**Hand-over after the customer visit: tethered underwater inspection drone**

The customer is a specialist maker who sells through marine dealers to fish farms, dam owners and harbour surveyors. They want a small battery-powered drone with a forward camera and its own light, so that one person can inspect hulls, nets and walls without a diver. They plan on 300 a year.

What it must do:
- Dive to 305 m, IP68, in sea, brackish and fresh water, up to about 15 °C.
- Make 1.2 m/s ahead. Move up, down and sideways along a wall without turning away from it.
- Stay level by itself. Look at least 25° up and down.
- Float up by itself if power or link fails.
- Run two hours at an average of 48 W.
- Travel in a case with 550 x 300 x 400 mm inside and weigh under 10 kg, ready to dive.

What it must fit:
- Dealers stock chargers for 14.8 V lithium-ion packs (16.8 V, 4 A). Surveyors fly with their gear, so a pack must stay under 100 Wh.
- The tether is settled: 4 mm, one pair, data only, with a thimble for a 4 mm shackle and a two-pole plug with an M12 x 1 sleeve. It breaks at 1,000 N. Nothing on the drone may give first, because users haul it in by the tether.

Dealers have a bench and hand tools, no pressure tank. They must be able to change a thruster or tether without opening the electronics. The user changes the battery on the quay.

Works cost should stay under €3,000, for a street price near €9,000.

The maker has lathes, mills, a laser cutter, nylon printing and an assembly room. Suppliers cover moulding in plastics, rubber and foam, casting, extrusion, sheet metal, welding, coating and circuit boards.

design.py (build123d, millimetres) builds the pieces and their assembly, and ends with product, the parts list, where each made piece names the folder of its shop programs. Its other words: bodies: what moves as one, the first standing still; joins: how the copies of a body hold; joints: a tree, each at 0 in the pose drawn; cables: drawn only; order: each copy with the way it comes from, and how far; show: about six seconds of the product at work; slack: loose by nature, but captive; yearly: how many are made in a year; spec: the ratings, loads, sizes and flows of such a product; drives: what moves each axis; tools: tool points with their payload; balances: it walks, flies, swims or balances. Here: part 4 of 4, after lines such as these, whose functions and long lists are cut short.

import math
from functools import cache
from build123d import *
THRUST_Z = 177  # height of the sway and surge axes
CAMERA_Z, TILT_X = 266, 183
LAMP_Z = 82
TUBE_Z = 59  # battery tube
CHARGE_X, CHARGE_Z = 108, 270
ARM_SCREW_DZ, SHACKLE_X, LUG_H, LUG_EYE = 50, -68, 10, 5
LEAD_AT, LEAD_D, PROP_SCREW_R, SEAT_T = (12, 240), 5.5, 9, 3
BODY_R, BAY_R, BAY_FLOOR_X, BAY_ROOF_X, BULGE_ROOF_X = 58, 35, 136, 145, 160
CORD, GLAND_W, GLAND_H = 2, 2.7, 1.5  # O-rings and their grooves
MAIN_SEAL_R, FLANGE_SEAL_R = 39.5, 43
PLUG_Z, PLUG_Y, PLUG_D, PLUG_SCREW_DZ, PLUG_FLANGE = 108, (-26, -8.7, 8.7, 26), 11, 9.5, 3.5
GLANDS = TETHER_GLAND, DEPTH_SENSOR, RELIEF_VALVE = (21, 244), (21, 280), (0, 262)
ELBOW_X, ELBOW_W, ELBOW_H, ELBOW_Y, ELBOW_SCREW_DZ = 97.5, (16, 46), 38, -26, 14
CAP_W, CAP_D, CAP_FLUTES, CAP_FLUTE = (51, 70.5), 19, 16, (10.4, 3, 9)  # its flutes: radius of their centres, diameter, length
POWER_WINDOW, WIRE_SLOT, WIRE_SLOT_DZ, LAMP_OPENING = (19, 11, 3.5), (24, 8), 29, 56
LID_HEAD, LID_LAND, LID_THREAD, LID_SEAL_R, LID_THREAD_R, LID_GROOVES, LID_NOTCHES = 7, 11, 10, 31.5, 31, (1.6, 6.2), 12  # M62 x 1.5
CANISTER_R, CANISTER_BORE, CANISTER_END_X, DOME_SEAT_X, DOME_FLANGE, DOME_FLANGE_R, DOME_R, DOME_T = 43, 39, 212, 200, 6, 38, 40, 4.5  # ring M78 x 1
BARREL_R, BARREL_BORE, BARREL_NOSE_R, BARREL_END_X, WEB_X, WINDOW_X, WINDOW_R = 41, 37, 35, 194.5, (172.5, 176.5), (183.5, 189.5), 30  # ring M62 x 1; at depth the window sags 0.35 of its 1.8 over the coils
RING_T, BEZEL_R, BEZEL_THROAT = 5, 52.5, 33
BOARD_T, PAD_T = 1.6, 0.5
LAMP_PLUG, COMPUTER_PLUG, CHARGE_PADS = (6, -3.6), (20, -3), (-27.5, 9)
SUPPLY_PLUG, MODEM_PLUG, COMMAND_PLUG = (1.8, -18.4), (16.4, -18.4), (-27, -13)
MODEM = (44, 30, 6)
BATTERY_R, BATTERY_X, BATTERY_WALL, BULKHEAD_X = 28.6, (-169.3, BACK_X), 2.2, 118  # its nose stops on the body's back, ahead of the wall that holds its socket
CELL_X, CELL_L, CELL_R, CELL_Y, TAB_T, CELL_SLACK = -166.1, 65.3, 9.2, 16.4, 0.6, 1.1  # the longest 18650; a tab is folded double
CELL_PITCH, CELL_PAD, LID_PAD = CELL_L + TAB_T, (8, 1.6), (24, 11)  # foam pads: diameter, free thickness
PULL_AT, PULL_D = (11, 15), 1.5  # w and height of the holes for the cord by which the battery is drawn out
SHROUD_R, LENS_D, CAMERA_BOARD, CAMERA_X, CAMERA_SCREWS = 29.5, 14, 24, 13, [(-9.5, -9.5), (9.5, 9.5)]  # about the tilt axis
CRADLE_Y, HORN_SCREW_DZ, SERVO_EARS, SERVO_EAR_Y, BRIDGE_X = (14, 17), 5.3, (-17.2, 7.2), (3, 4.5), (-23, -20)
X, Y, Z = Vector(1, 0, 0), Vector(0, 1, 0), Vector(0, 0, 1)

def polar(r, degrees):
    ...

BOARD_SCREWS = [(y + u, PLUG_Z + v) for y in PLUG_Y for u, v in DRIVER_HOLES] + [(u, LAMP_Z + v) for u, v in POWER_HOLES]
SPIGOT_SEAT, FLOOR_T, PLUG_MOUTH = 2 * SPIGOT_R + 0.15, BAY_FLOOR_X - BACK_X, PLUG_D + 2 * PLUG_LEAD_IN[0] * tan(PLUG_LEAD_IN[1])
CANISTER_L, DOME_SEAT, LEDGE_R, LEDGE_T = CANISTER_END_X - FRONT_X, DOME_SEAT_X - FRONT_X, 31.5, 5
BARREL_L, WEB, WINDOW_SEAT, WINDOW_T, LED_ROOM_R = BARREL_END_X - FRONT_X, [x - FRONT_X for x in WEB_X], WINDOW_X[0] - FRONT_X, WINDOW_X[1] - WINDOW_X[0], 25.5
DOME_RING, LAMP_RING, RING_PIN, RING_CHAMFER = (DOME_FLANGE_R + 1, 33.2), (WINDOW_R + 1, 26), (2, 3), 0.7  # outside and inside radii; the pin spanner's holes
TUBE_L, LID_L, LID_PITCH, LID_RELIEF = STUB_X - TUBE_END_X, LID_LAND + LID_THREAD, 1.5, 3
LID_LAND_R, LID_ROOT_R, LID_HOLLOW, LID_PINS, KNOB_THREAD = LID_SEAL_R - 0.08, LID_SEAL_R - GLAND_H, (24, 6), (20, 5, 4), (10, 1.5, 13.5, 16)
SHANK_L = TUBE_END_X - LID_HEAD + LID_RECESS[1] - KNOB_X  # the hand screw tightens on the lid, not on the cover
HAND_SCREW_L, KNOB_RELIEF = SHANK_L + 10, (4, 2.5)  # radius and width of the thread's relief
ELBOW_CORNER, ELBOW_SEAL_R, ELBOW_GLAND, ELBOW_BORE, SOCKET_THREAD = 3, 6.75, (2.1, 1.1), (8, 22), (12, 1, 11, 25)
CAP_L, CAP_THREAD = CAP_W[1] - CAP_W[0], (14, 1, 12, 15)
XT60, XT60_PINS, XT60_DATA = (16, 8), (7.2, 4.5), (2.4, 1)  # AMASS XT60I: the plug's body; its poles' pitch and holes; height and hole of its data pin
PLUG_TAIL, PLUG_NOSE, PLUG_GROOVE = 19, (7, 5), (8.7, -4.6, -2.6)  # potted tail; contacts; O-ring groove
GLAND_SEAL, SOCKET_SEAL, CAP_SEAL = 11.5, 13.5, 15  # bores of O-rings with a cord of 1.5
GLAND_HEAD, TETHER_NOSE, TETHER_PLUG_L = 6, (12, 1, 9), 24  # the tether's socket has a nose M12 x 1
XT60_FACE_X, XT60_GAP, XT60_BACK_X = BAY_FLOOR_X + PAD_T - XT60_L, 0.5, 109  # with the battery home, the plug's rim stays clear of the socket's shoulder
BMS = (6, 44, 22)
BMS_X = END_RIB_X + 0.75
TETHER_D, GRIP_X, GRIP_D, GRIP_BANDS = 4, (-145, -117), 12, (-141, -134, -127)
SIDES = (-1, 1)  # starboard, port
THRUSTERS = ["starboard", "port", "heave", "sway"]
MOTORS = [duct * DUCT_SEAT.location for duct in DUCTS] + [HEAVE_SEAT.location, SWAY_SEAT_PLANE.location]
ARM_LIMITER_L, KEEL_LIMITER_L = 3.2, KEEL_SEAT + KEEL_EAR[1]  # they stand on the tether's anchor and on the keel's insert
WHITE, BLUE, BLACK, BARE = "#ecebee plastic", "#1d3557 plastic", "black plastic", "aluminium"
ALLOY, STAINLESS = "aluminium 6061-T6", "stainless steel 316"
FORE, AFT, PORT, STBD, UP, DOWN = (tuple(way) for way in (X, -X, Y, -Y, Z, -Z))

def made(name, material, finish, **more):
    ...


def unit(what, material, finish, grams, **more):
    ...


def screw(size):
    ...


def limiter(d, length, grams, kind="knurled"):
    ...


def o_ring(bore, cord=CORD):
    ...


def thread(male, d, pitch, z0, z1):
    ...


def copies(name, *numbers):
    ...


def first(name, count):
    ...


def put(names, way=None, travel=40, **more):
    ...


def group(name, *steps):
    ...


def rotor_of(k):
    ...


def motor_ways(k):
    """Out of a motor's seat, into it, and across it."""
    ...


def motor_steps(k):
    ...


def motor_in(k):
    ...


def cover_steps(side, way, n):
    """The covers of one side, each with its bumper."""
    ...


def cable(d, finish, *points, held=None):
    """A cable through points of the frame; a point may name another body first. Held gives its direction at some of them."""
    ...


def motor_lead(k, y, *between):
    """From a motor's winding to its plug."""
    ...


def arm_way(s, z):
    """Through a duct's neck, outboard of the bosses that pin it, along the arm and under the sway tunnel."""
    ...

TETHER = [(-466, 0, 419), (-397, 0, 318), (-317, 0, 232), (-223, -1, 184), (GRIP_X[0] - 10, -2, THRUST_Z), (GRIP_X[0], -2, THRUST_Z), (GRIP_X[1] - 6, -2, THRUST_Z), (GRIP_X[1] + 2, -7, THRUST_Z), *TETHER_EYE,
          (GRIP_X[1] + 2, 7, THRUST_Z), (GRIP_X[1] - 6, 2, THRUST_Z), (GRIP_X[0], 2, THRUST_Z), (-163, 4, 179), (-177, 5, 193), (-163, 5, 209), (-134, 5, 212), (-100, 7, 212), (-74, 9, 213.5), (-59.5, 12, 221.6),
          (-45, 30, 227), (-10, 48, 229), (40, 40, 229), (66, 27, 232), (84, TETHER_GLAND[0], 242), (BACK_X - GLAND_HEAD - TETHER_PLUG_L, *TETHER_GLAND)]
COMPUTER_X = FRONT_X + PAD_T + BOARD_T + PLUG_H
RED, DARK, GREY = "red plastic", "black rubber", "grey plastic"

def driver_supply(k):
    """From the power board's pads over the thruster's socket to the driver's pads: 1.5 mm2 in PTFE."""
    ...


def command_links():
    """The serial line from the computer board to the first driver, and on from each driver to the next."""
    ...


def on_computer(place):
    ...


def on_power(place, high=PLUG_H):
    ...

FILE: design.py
def cell_wire(d, finish, tab, y, up):
    """From one of the battery's tabs along the cells to the protection module."""
    x, z = CELL_X + tab * CELL_PITCH - TAB_T / 2, TUBE_Z + up * 10
    return cable(d, finish, (x, y, TUBE_Z + up * 4), (x + 9, y, z), (BMS_X - 8, y, z), (BMS_X, y, z))


PULL_HALF = [(BATTERY_X[0] + dx, y, TUBE_Z + z) for dx, y, z in ((6, *PULL_AT), (0, *PULL_AT), (-4, 17, 7), (-4, 16, -10))]
LAMP_LOOP = [(x, polar(24, a)[0], LAMP_Z + polar(24, a)[1]) for x, a in zip(range(157, 163), range(-20, 260, 52))]  # a spare turn in the barrel: the lamp lifts 110 while it is plugged in
CAMERA_LOOP = [(179, 3, 279), (171, 11, 283), (166, 12, 292), (165, 3, 298), (166, -10, 298), (167, -18, 291), (163, -15, 285.5)]  # slack for the tilt
LOW_SLOT, HIGH_SLOT = CAMERA_Z - WIRE_SLOT_DZ, CAMERA_Z + WIRE_SLOT_DZ

product = {
    "name": "Blueye underwater drone",
    "yearly": 300,
    "pieces": {
        **made("Body back", ALLOY, BARE), **made("Body front", ALLOY, BARE), **made("Charge elbow", ALLOY, BARE), **made("Charge cap", ALLOY, BARE),
        **made("Battery tube", ALLOY, BARE, threads=[thread(False, 2 * LID_THREAD_R, LID_PITCH, LID_LAND, LID_L)]),
        **made("Battery lid", ALLOY, BARE, threads=[thread(True, 2 * LID_THREAD_R, LID_PITCH, LID_LAND + 2, LID_L)]),
        **made("Camera canister", ALLOY, BARE, inside="black paint", threads=[thread(False, 2 * DOME_RING[0], 1, DOME_SEAT + DOME_FLANGE + 1.3, CANISTER_L)]),
        **made("Lamp barrel", ALLOY, BARE, threads=[thread(False, 2 * LAMP_RING[0], 1, WINDOW_SEAT + WINDOW_T + 1.3, BARREL_L)]),
        **made("Dome ring", ALLOY, "black anodised aluminium", threads=[thread(True, 2 * DOME_RING[0], 1, 0, RING_T)]),
        **made("Lamp ring", ALLOY, "black anodised aluminium", threads=[thread(True, 2 * LAMP_RING[0], 1, 0, RING_T)]),
        **made("Camera dome", "PC", "clear"), **made("Lamp window", "PC", "clear"), **made("Bezel", "ABS", BLACK),
        **made("Hand screw", "acetal (POM)", WHITE, threads=[thread(True, *KNOB_THREAD[:2], -HAND_SCREW_L, -SHANK_L - KNOB_RELIEF[1])]),
        **made("Handle grip", "PA12", BLUE), **made("Heave mount", "PA12", BLUE), **made("Camera bracket", "PA12", BLACK), **made("Camera cradle", "PA12", BLACK),
        **made("Battery case", "ABS", BLACK), **made("Keyed battery case", "ABS", BLACK),
        **made("Stator base", ALLOY, "black anodised aluminium"), **made("Rotor bell", ALLOY, "black anodised aluminium"), **made("Motor shaft", STAINLESS, "stainless steel"),
        **made("Right propeller", "PA6-GF30", BLUE), **made("Left propeller", "PA6-GF30", BLUE),
        **made("Tether anchor", STAINLESS, "stainless steel"), **made("Ballast plate", STAINLESS, "stainless steel"),
        **made("Starboard chassis", "PBT-GF30", BLUE), **made("Port chassis", "PBT-GF30", BLUE), **made("Tunnel grid", "ABS", BLUE), **made("Top grid", "ABS", BLUE),  # the chassis carries the tether's pull
        **{name: piece for name in ("Starboard cover", "Port cover", "Front cover", "Starboard battery cover", "Port battery cover", "Upper arm shell", "Lower arm shell", "Duct", "Rear grid")
           for name, piece in made(name, "ABS", WHITE).items()},
        **{name: piece for name in ("Starboard bow bumper", "Port bow bumper", "Starboard stern bumper", "Port stern bumper") for name, piece in made(name, "TPU", BLUE).items()},
        # The foam is poured at FOAM_DENSITY and sets rigid, with a closed skin
        **{name: piece for name in ("Starboard foam", "Port foam", "Front foam") for name, piece in made(name, "foam", "#c9b07a plastic").items()},
        **{name: piece for name in ("Driver board", "Power board", "Computer board", "Lamp board") for name, piece in made(name, "FR4", WHITE if name == "Lamp board" else "#1f6b3a plastic").items()},
        # The pads are a heat-conducting silicone of 3 W/mK
        **{name: piece for name in ("Driver pad", "Power pad", "Computer pad", "Lamp pad") for name, piece in made(name, "silicone", "grey rubber").items()},

        "Stator": unit("frameless brushless motor 2814, potted, 14.8 V 350 W", "electrical steel M270-35A", "black paint", 58),
        "Magnet ring": unit("frameless brushless motor 2814, potted, 14.8 V 350 W", "stainless steel 430", "black paint", 40),
        "Motor bush": unit("flanged polymer plain bearing 5 x 7 x 5 for use in water", "acetal (POM)", "grey plastic", 0.2),
        "Shaft clip": screw("DIN6799 4"), "Thrust washer": screw("ISO7089 M5"),
        "Thruster plug": unit("keyed three-pole underwater plug, potted, 30 A", ALLOY, "anodised aluminium", 10),
        "Thruster socket": unit("keyed three-pole board socket 30 A, with screw flange and solder tabs", "PBT-GF30", BLACK, 4),
        "Tether penetrator": unit("two-pole underwater bulkhead socket M10 x 1, tight to 50 bar when open", ALLOY, "black anodised aluminium", 9,
                                  threads=[thread(True, 10, 1, 0, -FLOOR_T - 2), thread(True, *TETHER_NOSE[:2], GLAND_HEAD, GLAND_HEAD + TETHER_NOSE[2])]),
        "Tether plug": unit("two-pole underwater plug with a locking sleeve, moulded on the tether", "acetal (POM)", BLACK, 5, threads=[thread(False, *TETHER_NOSE[:2], 0, TETHER_NOSE[2])]),
        "Relief valve": unit("underwater relief valve with vacuum-test port, M10 x 1, opens at 0.7 bar", ALLOY, "black anodised aluminium", 10, threads=[thread(True, 10, 1, 0, -FLOOR_T - 2)]),
        "Depth sensor": unit("pressure and temperature sensor 50 bar, M10 x 1", ALLOY, "black anodised aluminium", 8, threads=[thread(True, 10, 1, 0, -FLOOR_T - 2)]),
        "Charge socket": unit("sealed bulkhead charging socket 16.8 V 4 A, M12 x 1", ALLOY, "anodised aluminium", 10,
                              threads=[thread(True, *SOCKET_THREAD[:2], 0, -9), thread(True, *CAP_THREAD[:2], CAP_W[0] - ELBOW_W[1], CAP_W[0] - ELBOW_W[1] + 10)]),
        "Battery plug": unit("XT60I board plug 60 A with a data pin", "PA6", "yellow plastic", 4),
        "Battery socket": unit("XT60I panel socket 60 A with a data pin", "PA6", "yellow plastic", 5),
        "Cell": unit("lithium-ion 18650 cell, steel can, 3.7 V 3.25 Ah 15 A", "steel DC01", "green paint", 48),
        "Cell tab": unit("nickel-plated cell strip 8 x 0.3, folded double", "steel DC01", "nickel", 1),  # it is welded flat and then folded
        "Protection board": unit("4S lithium-ion protection and balancing module 30 A with thermistor and 1-Wire gauge", "FR4", "green paint", 12),
        "Cell bed": unit("two-part silicone gap filler 1.5 W/mK, 10 ml", "silicone", "grey rubber", 20),  # it leads the cells' heat to the case, the tube and the sea
        "Cell pad": unit("self-adhesive EPDM foam pad 8 x 1.6", "foam", "black rubber", 0.02),  # it takes up the cells' lengths
        "Lid pad": unit("self-adhesive EPDM foam pad 24 x 11", "foam", "black rubber", 0.7),  # squeezed by 30 %, it keeps the battery home
        "Tether modem": unit("HomePlug power-line modem module 5 V 1.5 W", "FR4", "green paint", 12),
        "Tilt servo": unit("metal-geared micro servo 5 V, 0.3 N m", "PA6-GF30", BLACK, 9),
        "Servo horn": unit("metal-geared micro servo 5 V, 0.3 N m", ALLOY, "black anodised aluminium", 0.7,
                           threads=[{"male": False, "d": 2, "pitch": 0.4, "from": [0, CRADLE_Y[0], s * HORN_SCREW_DZ], "to": [0, CRADLE_Y[0] - 3, s * HORN_SCREW_DZ]} for s in SIDES]),
        "Camera module": unit("1080p H.264 USB camera module, 1/2.8 inch, with M12 wide-angle lens", "FR4", BLACK, 22),
        "Idler sleeve": unit("round spacer 2.4 x 4.2 x 4", "brass C360", "brass", 0.3),
        "Motor limiter": limiter(3, SEAT_T, 0.3), "Arm limiter": limiter(4, ARM_LIMITER_L, 0.7), "Keel limiter": limiter(4, KEEL_LIMITER_L, 1.2, "plain"),
        "Shackle": unit("bolt-type D-shackle 4 mm", STAINLESS, "stainless steel", 8),
        "Thimble": unit("rope thimble 4 mm", "PA6", "#9a9a80 plastic", 2),
        "Tether grip": unit("tether termination 1 kN: aramid whipping set in epoxy, three bands and a sleeve", "rubber CR", "black rubber", 6),  # it comes on the tether, as do thimble and plug
        "Cover insert": {"bought": "INSERT M4x6"},
        "Main seal": unit("O-ring 194 x 2", "rubber NBR", "black rubber", 2.4),
        "Flange seal": o_ring(2 * FLANGE_SEAL_R - CORD), "Lid seal": o_ring(2 * (LID_SEAL_R - GLAND_H)), "Plug seal": o_ring(PLUG_GROOVE[0], 1.5), "Elbow seal": o_ring(2 * ELBOW_SEAL_R - 1.5, 1.5),
        "Gland seal": o_ring(GLAND_SEAL, 1.5), "Socket seal": o_ring(SOCKET_SEAL, 1.5), "Cap seal": o_ring(CAP_SEAL, 1.5),
        "Dome seal": o_ring(2 * (DOME_FLANGE_R + GLAND_H - CORD)), "Window seal": o_ring(2 * (WINDOW_R + GLAND_H - CORD)),
        # Screws that join metal to metal go in with a medium threadlocker, which also keeps sea water out of the threads; those with nuts have lock nuts.
        # Screws that pass through plastics come with a dry nylon patch instead: liquid threadlocker cracks ABS.
        "Body bolt": screw("ISO4762 M4x16"), "Flange bolt": screw("ISO4762 M4x20"), "Foot screw": screw("ISO4762 M4x10"), "Anchor bolt": screw("ISO4762 M4x25"), "Shackle screw": screw("ISO4762 M4x25"),
        "Top screw": screw("ISO4762 M4x25"), "Tail screw": screw("ISO4762 M4x45"), "Keel screw": screw("ISO4762 M4x16"), "Arm screw": screw("ISO7380 M4x12"), "Front cover screw": screw("ISO7045 M3x10"),
        "Plug screw": screw("ISO4762 M3x8"), "Elbow screw": screw("ISO4762 M3x35"), "Bracket screw": screw("ISO4762 M3x16"), "Motor screw": screw("ISO4762 M3x10"), "Propeller screw": screw("ISO4762 M3x6"),
        "Board screw": screw("ISO4762 M2.5x6"), "Socket screw": screw("ISO4762 M2.5x8"), "Lamp screw": screw("ISO4762 M2.5x6"), "Anchor nut": screw("ISO10511 M4"), "Shackle nut": screw("ISO10511 M4"), "Cover nut": screw("ISO10511 M4"),
        "Chassis screw": screw("TAPPING 2.9x13"), "Duct screw": screw("TAPPING 2.9x16"), "Bumper screw": screw("TAPPING 2.9x9.5"), "Grid screw": screw("TAPPING 2.2x9.5"),
        "Servo screw": screw("TAPPING 2.2x6.5"), "Horn screw": screw("ISO4762 M2x6"), "Camera screw": screw("TAPPING 2.2x6.5"), "Idler screw": screw("TAPPING 2.2x9.5"),
    },
    "bodies": {
        "frame": ["Body back-1"],
        **{f"{name} rotor": rotor_of(k) for k, name in enumerate(THRUSTERS, 1)},
        "camera": ["Camera cradle-1", "Camera module-1", "Servo horn-1", *first("Camera screw", 2), *first("Horn screw", 2)],
        "shackle": ["Shackle-1", "Shackle screw-1", "Shackle nut-1", "Thimble-1"],
    },
    "joins": [
        ["Battery tube-1", "Body back-1", "weld"],  # TIG, all round, on a mandrel, and straightened to 0.5 at the open end; its bead is left out
        *[join for k in range(1, 5) for join in ([f"Stator-{k}", f"Stator base-{k}", "glue"], [f"Magnet ring-{k}", f"Rotor bell-{k}", "glue"], [f"Motor shaft-{k}", f"Rotor bell-{k}", "press"],
                                                 [f"Motor bush-{2 * k - 1}", f"Stator base-{k}", "press"], [f"Motor bush-{2 * k}", f"Stator base-{k}", "press"], [f"Thruster socket-{k}", f"Driver board-{k}", "solder"])],
        ["Battery plug-1", "Power board-1", "solder"], ["Tether modem-1", "Body front-1", "glue"],  # on a heat-conducting tape
        *[[insert, "Starboard cover-1", "press"] for insert in first("Cover insert", 2)],  # knurled, and melted in with a hot tip
        *[[f"Motor limiter-{3 * k + n}", seat, "press"] for k, seat in enumerate(("Duct-1", "Duct-2", "Heave mount-1", "Starboard chassis-1")) for n in (1, 2, 3)],
        ["Arm limiter-1", "Lower arm shell-1", "press"], ["Arm limiter-2", "Upper arm shell-1", "press"],
        ["Bezel-1", "Camera canister-1", "snap"], ["Thimble-1", "Shackle-1", "linked"],
        ["Keyed battery case-1", "Battery case-1", "glue"], ["Starboard battery cover-1", "Port battery cover-1", "glue"],  # solvent cement
        *[[f"Cell tab-{k + step}", f"Cell-{2 * k - s}", "weld"] for k in range(1, 5) for step in (0, 1) for s in (0, 1)],  # spot welds
        ["Protection board-1", "Keyed battery case-1", "glue"], ["Lid pad-1", "Battery lid-1", "glue"], *[[pad, "Cell tab-5", "glue"] for pad in first("Cell pad", 2)],
        *[[bed, "Keyed battery case-1", "glue"] for bed in first("Cell bed", 2)],  # it sets where it is laid
    ],
    "joints": [
        *[{"name": name, "type": "hinge", "on": "frame", "moves": f"{name} rotor", "at": [round(v, 1) for v in motor.position], "axis": list(motor_ways(k)[0])} for k, (name, motor) in enumerate(zip(THRUSTERS, MOTORS), 1)],
        {"name": "camera tilt", "type": "hinge", "on": "frame", "moves": "camera", "at": [TILT_X, 0, CAMERA_Z], "axis": list(STBD), "range": [-30, 30]},
        {"name": "shackle", "type": "hinge", "on": "frame", "moves": "shackle", "at": [SHACKLE_X, 0, THRUST_Z], "axis": list(UP), "slack": True},
    ],
    "drives": [
        *[{"joint": name, "by": [f"Stator-{k}", f"Magnet ring-{k}"], "rated": 0.35, "peak": 0.6, "speed": 21600} for k, name in enumerate(THRUSTERS, 1)],
        {"joint": "camera tilt", "by": ["Tilt servo-1", "Servo horn-1"], "rated": 0.15, "peak": 0.3, "speed": 300},
    ],
    "tools": [{"on": "Camera module-1", "at": [TILT_X + 30, 0, CAMERA_Z], "payload_kg": 0}],
    "balances": True,
    # 14.8 V, 30 A: eight cells, 4S2P, through the protection module (it cuts out at 30 A or 70 C), the XT60I (minus at its bevelled end), and the power board's two fuses, main switch and shunt.
    #   The monitor on the shunt gives the computer the pack's current and voltage by I2C; the module's gauge gives it the cells' temperature and charge by 1-Wire, through the XT60I's data pin.
    #   The computer holds the total to 28 A, and throttles the thrusters to keep the cells at 50 C, so that the cut-out never takes camera and link away.
    #   The cells' beds leave 1.9 K/W to the sea: at 15 C that allows 28 A for eight minutes, and 19 A for good.
    # 5 V, 2 A: step-down converter on the power board behind a 2 A fuse, for the computer board, servo, camera and modem; three contacts of 1 A each way. 3.3 V, 2 A: on the computer board.
    # Each thruster: a 25 A fuse and a supply pair from the power board; its own sensorless three-phase driver, which measures its current and heat and limits itself to 24 A;
    #   a socket soldered to the driver; a keyed plug; a three-core lead. It has no brake and no encoder.
    #   Commands and replies run on one serial line from the computer through all four drivers; each driver's switch sets its address, 0 to 3 from starboard to port.
    #   Heave and sway motors come out with lead and plug. A rear lead is threaded through its duct before the plug is potted on, so duct and motor are one spare.
    # Lamp: 14.8 V, 2.6 A at most, behind a 4 A fuse, on two contacts of 2 A each way, with a dimming line in the same cable.
    #   A pull-down on its board keeps it dark until the computer drives that line, and a PTC thermistor there dims it above 85 C, as in air.
    #   The micropower Hall latch on its board, set by a magnet from outside, works the main switch; nothing else draws while the drone is off.
    # Computer board: it steers the tilt servo (0.6 A, with its own potentiometer), reads the camera (USB), the depth sensor (I2C) and the modem (Ethernet), and records on a microSD card.
    # Tether: one pair, data only, through a plug and a bulkhead socket to the modem. Charging: 16.8 V, 4 A from the socket to the power board, where a diode keeps the socket dead.
    # Wires soldered to a board are staked with silicone beside their pads
    # There is no stop button: the drivers stop when their commands fail or the link is lost.
    "cables": [
        cable(TETHER_D, "#d8c832 plastic", *TETHER),
        motor_lead(1, PLUG_Y[0], *arm_way(-1, 187.4)),
        motor_lead(2, PLUG_Y[3], *arm_way(1, 166.6)),
        motor_lead(3, PLUG_Y[1], (8, -14, 212), (27, -27, 207), (34, -42.5, 199), (35.5, -44, 175), (40, -46.5, 136), (52, -36, 116), (78, -15, 109)),
        motor_lead(4, PLUG_Y[2], (80, -44, 178), (83, -51, 158), (84, -51, 134), (76, -41, 120), (64, -18, 123), (70, 3, 116)),
        *[wire for k in range(4) for wire in driver_supply(k)],
        *command_links(),
        cable(2.8, GREY, on_power(LAMP_PLUG), (150, 8, 75), *LAMP_LOOP, (WEB_X[0], 0, 60.4), (WEB_X[1] + 1, 0, 60.4), held={0: X, -2: X}),  # lamp: seven wires of AWG 24, which fan out to their pads
        *[cable(1, finish, (WEB_X[1] + 1, s * 0.8, 60.4), (WEB_X[1] + 4.2, s * 3.5, 62), (WEB_X[1] + PAD_T + BOARD_T, s * 8.4, 65.4)) for s, finish in zip(SIDES, (RED, GREY))],
        cable(2.6, GREY, on_power(COMPUTER_PLUG), (151, 16, 81), (154, 5, 88), (149, 0, 98), (143.4, 0, 109), (143.4, 0, 160), (143.2, 0, 231), (150, -1, LOW_SLOT + 0.5), (157, -4, LOW_SLOT + 0.5), (162, -2, 244),
              on_computer(SUPPLY_PLUG), held={4: Z, 7: X, -1: -X}),  # computer: ten wires of AWG 28
        cable(1.6, GREY, on_computer(MODEM_PLUG), (159.5, 13, 242), (154, 8, LOW_SLOT), (146, 7, LOW_SLOT - 1), (143.4, 7, 226), (143.6, 7, 203), (BULGE_ROOF_X - MODEM[2], 7, 186)),  # modem
        cable(1.6, GREY, (BULGE_ROOF_X - MODEM[2], 18, 186), (143.6, 20, 203), (143.6, TETHER_GLAND[0], 238), (BAY_FLOOR_X + 2, *TETHER_GLAND)),  # tether pair
        cable(1.4, GREY, (BAY_FLOOR_X + 2, *DEPTH_SENSOR), (141.5, 16, 287), (145, 8, HIGH_SLOT), (154, 7, HIGH_SLOT), (159.5, 8, 290), (COMPUTER_X, 8, 284.6)),  # depth sensor
        *[cable(0.9, finish, (172 + k, -5, 261.7), (172 + k, -6, 255), (168 + k, -16, 254), (167 + k, -20, 266), (164 + k, -12, 280), (COMPUTER_X, k - 4, 284.6)) for k, finish in ((-1, GREY), (0, RED), (1, DARK))],  # servo
        cable(1.2, GREY, ("camera", TILT_X + CAMERA_X, -3, 275), ("camera", 189, -2, 276), *CAMERA_LOOP, (COMPUTER_X, -13, 284.6), held={-1: -X}),  # camera
        cable(2.2, RED, (CHARGE_X, -37, CHARGE_Z), (109.5, -30, CHARGE_Z), (116, ELBOW_Y, CHARGE_Z), (BAY_FLOOR_X - 1, ELBOW_Y, CHARGE_Z), (141.5, -27.5, 265), (143.5, -32, 240), (143.8, -33.4, 205),
              (143.8, -33.4, 120), (143.8, -31, 101), on_power(CHARGE_PADS, 0), held={-2: (0, 0.2, -1), -1: (-1, 0.3, -0.6)}),  # charging pair
        cell_wire(3, DARK, 0, 0, 1), *[cell_wire(1, GREY, k, 1.5 * (k - 2), -1) for k in (1, 2, 3)],
        cable(3, RED, (CELL_X + 4 * CELL_PITCH, 0, TUBE_Z), (BMS_X, 0, TUBE_Z)),
        *[cable(3, finish, (BMS_X + BMS[0], s * XT60_PINS[0] / 2, TUBE_Z), (XT60_BACK_X, s * XT60_PINS[0] / 2, TUBE_Z)) for s, finish in zip(SIDES, (RED, DARK))],
        cable(1, GREY, (BMS_X + BMS[0], 0, TUBE_Z + XT60_DATA[0]), (XT60_BACK_X, 0, TUBE_Z + XT60_DATA[0])),  # the gauge's data line
        cable(1, GREY, (CELL_X + 2.5 * CELL_PITCH, CELL_Y - CELL_R, TUBE_Z), (CELL_X + 2.5 * CELL_PITCH + 14, 2.8, TUBE_Z + 7), (BMS_X - 8, 2.8, TUBE_Z + 7), (BMS_X, 2.8, TUBE_Z + 7)),  # its thermistor, on a cell
        cable(PULL_D, "#d8c832 plastic", *PULL_HALF, (BATTERY_X[0] - 4, 0, TUBE_Z - 19), *[(x, -y, z) for x, y, z in PULL_HALF[::-1]]),  # the battery's pull cord, knotted inside its case
    ],
    "order": [
        put("Body back-1"), put("Battery tube-1", AFT, 20),
        put("Power pad-1", FORE, 20),
        *[step for k in range(1, 5) for step in (group(f"driver {k}", put(f"Driver board-{k}"), put(f"Thruster socket-{k}", FORE, 15)), put(f"Driver pad-{k}", FORE, 20), put(f"@driver {k}", FORE, 20))],
        put(first("Socket screw", 8), FORE, 20),
        group("power board", put("Power board-1"), put("Battery plug-1", AFT, 20)), put("@power board", FORE, 30), put(first("Board screw", len(BOARD_SCREWS)), FORE, 20),
        *[step for k, name in enumerate(("Tether penetrator", "Depth sensor", "Relief valve"), 1) for step in (group(f"gland {k}", put(f"{name}-1"), put(f"Gland seal-{k}", FORE, 15)), put(f"@gland {k}", AFT, 20))],
        group("socket", put("Charge socket-1"), put("Socket seal-1", PORT, 15), put("Cap seal-1", STBD, 15)),
        group("elbow", put("Charge elbow-1"), put("@socket", STBD, 20), put("Elbow seal-1", FORE, 10)), put("@elbow", AFT, 20), put(first("Elbow screw", 2), AFT, 45),
        put("Main seal-1", FORE, 15),
        group("body front", put("Body front-1"), put("Tether modem-1", AFT, 25)), put("@body front", FORE, 20), put(first("Body bolt", 4), FORE, 30),
        put(first("Flange seal", 2), FORE, 20), put("Computer pad-1", FORE, 20), put("Computer board-1", FORE, 20),
        group("cradle", put("Camera cradle-1"), put("Camera module-1", AFT, 45), put(first("Camera screw", 2), AFT, 30)),
        group("camera", put("Camera bracket-1"), put(["Tilt servo-1", "Servo horn-1"], PORT, 25), put(first("Servo screw", 2), PORT, 15), put("@cradle", FORE, 50),
              put("Idler sleeve-1", STBD, 7), put("Idler screw-1", STBD, 14), put(first("Horn screw", 2), PORT, 12)),
        put("@camera", FORE, 30), put(first("Bracket screw", 2), FORE, 60),
        group("canister", put("Camera canister-1"), put("Dome seal-1", FORE, 20), put("Camera dome-1", FORE, 25), put("Dome ring-1", FORE, 25)), put("@canister", FORE, 70),
        group("lamp", put("Lamp barrel-1"), put("Lamp pad-1", FORE, 30), put("Lamp board-1", FORE, 30), put(first("Lamp screw", 2), FORE, 30), put("Window seal-1", FORE, 20),
              put("Lamp window-1", FORE, 25), put("Lamp ring-1", FORE, 15)), put("@lamp", FORE, 30),
        put(first("Flange bolt", 10), FORE, 70),

        *[step for k in range(1, 5) for step in motor_steps(k)],
        group("heave thruster", put("Heave mount-1"), *motor_in(3)),
        group("port chassis", put("Port chassis-1"), put("Tunnel grid-2", STBD, 50)),
        group("chassis", put("Starboard chassis-1"), *motor_in(4), put("@heave thruster", PORT, 50), put(["Tunnel grid-1", "Top grid-1"], PORT, 50), put(["Tether anchor-1", "Handle grip-1"], PORT, 20), put("@port chassis", PORT, 60),
              put(first("Chassis screw", 5), PORT, 70), put(first("Anchor bolt", 2), PORT, 50), put(first("Anchor nut", 2), STBD, 40)),
        put("@chassis", AFT, 340), put(first("Foot screw", 4), AFT, 200),
        *[group(f"duct {k}", put(f"Duct-{k}"), *motor_in(k), put(f"Rear grid-{k}", AFT, 60), put(copies("Grid screw", *range(4 * k - 3, 4 * k + 1)), AFT, 30)) for k in (1, 2)],
        group("arms", put("Upper arm shell-1"), put("@duct 1", DOWN, 50), put("@duct 2", DOWN, 50), put("Lower arm shell-1", DOWN, 70), put(first("Duct screw", 2), DOWN, 45),
              put(first("Arm limiter", 2), AFT, 10)),
        put("@arms", AFT, 110), put(first("Arm screw", 2), AFT, 20),
        *[step for k in range(1, 5) for step in (group(f"plug {k}", put(f"Thruster plug-{k}"), put(f"Plug seal-{k}", FORE, 15)), put(f"@plug {k}", AFT, 25))], put(first("Plug screw", 8), AFT, 30),

        put("Front foam-1", FORE, 60), put("Front cover-1", FORE, 80), put(first("Front cover screw", 4), FORE, 70), put("Bezel-1", FORE, 35),
        *cover_steps("Starboard", STBD, 0), *cover_steps("Port", PORT, 1),
        group("tether end", put("Shackle-1"), put("Thimble-1", along="Shackle-1")), put("@tether end", AFT, 20), put("Shackle screw-1", UP, 60), put("Shackle nut-1", DOWN, 10), put("Tether grip-1", AFT, 40),
        put("Tether plug-1", AFT, 15), put("@starboard cover", STBD, 140), put("@port cover", PORT, 140), put("Cover nut-1", STBD, 70), put("Keel limiter-1", PORT, 75),
        put(["Top screw-1", "Tail screw-1", "Keel screw-1"], PORT, 75),
        put("Ballast plate-2", AFT, 100), put("Ballast plate-1", AFT, 60),
        group("cells", put("Cell tab-1"), *[step for k in range(1, 5) for step in (put(copies("Cell", 2 * k - 1, 2 * k), FORE, 10), put(f"Cell tab-{k + 1}", FORE, 10))], put(first("Cell pad", 2), FORE, 10)),
        group("battery", put("Keyed battery case-1"), put("@cells", UP, 25), put(["Protection board-1", "Battery socket-1"], UP, 30), put(first("Cell bed", 2), in_place="poured"),
              put("Battery case-1", UP, 35)), put("@battery", AFT, 330),
        group("lid", put("Battery lid-1"), put(first("Lid seal", 2), FORE, 30), put("Lid pad-1", FORE, 20)), put("@lid", AFT, 30),
        group("battery cover", put("@starboard battery cover"), put("@port battery cover", PORT, 20)), put("@battery cover", AFT, 200), put("Hand screw-1", AFT, 70),
        put("Charge cap-1", STBD, 25),
    ],
    "show": [
        {"light": True, "move": {"starboard": -1440, "port": 1440, "camera tilt": -30}, "seconds": 2, "steady": True},
        {"move": {"heave": 1440, "camera tilt": 30}, "seconds": 2, "steady": True},
        {"move": {"sway": 1440, "starboard": -2160, "port": 720, "camera tilt": 0}, "seconds": 2, "steady": True},
    ],
    # It displaces 8.9 litres and, with its true foam and its cables, weighs 8.9 kg: it rises with 1.4 N in sea water with both plates, and with 1 N in fresh water without them.
    # At 305 m the squeeze of the foam takes 0.7 N of that, so it still rises when link or power fails.
    # It floats level, with its centre of buoyancy 24 above its centre of mass. The load is the tether's breaking load.
    "spec": {"size": [485, 257, 354], "grams": 8600, "volts": 14.8, "watts": 48, "run_hours": 2, "ip": 68,
             "loads": [{"on": "Shackle-1", "newtons": 1000, "way": list(AFT)}]},
}
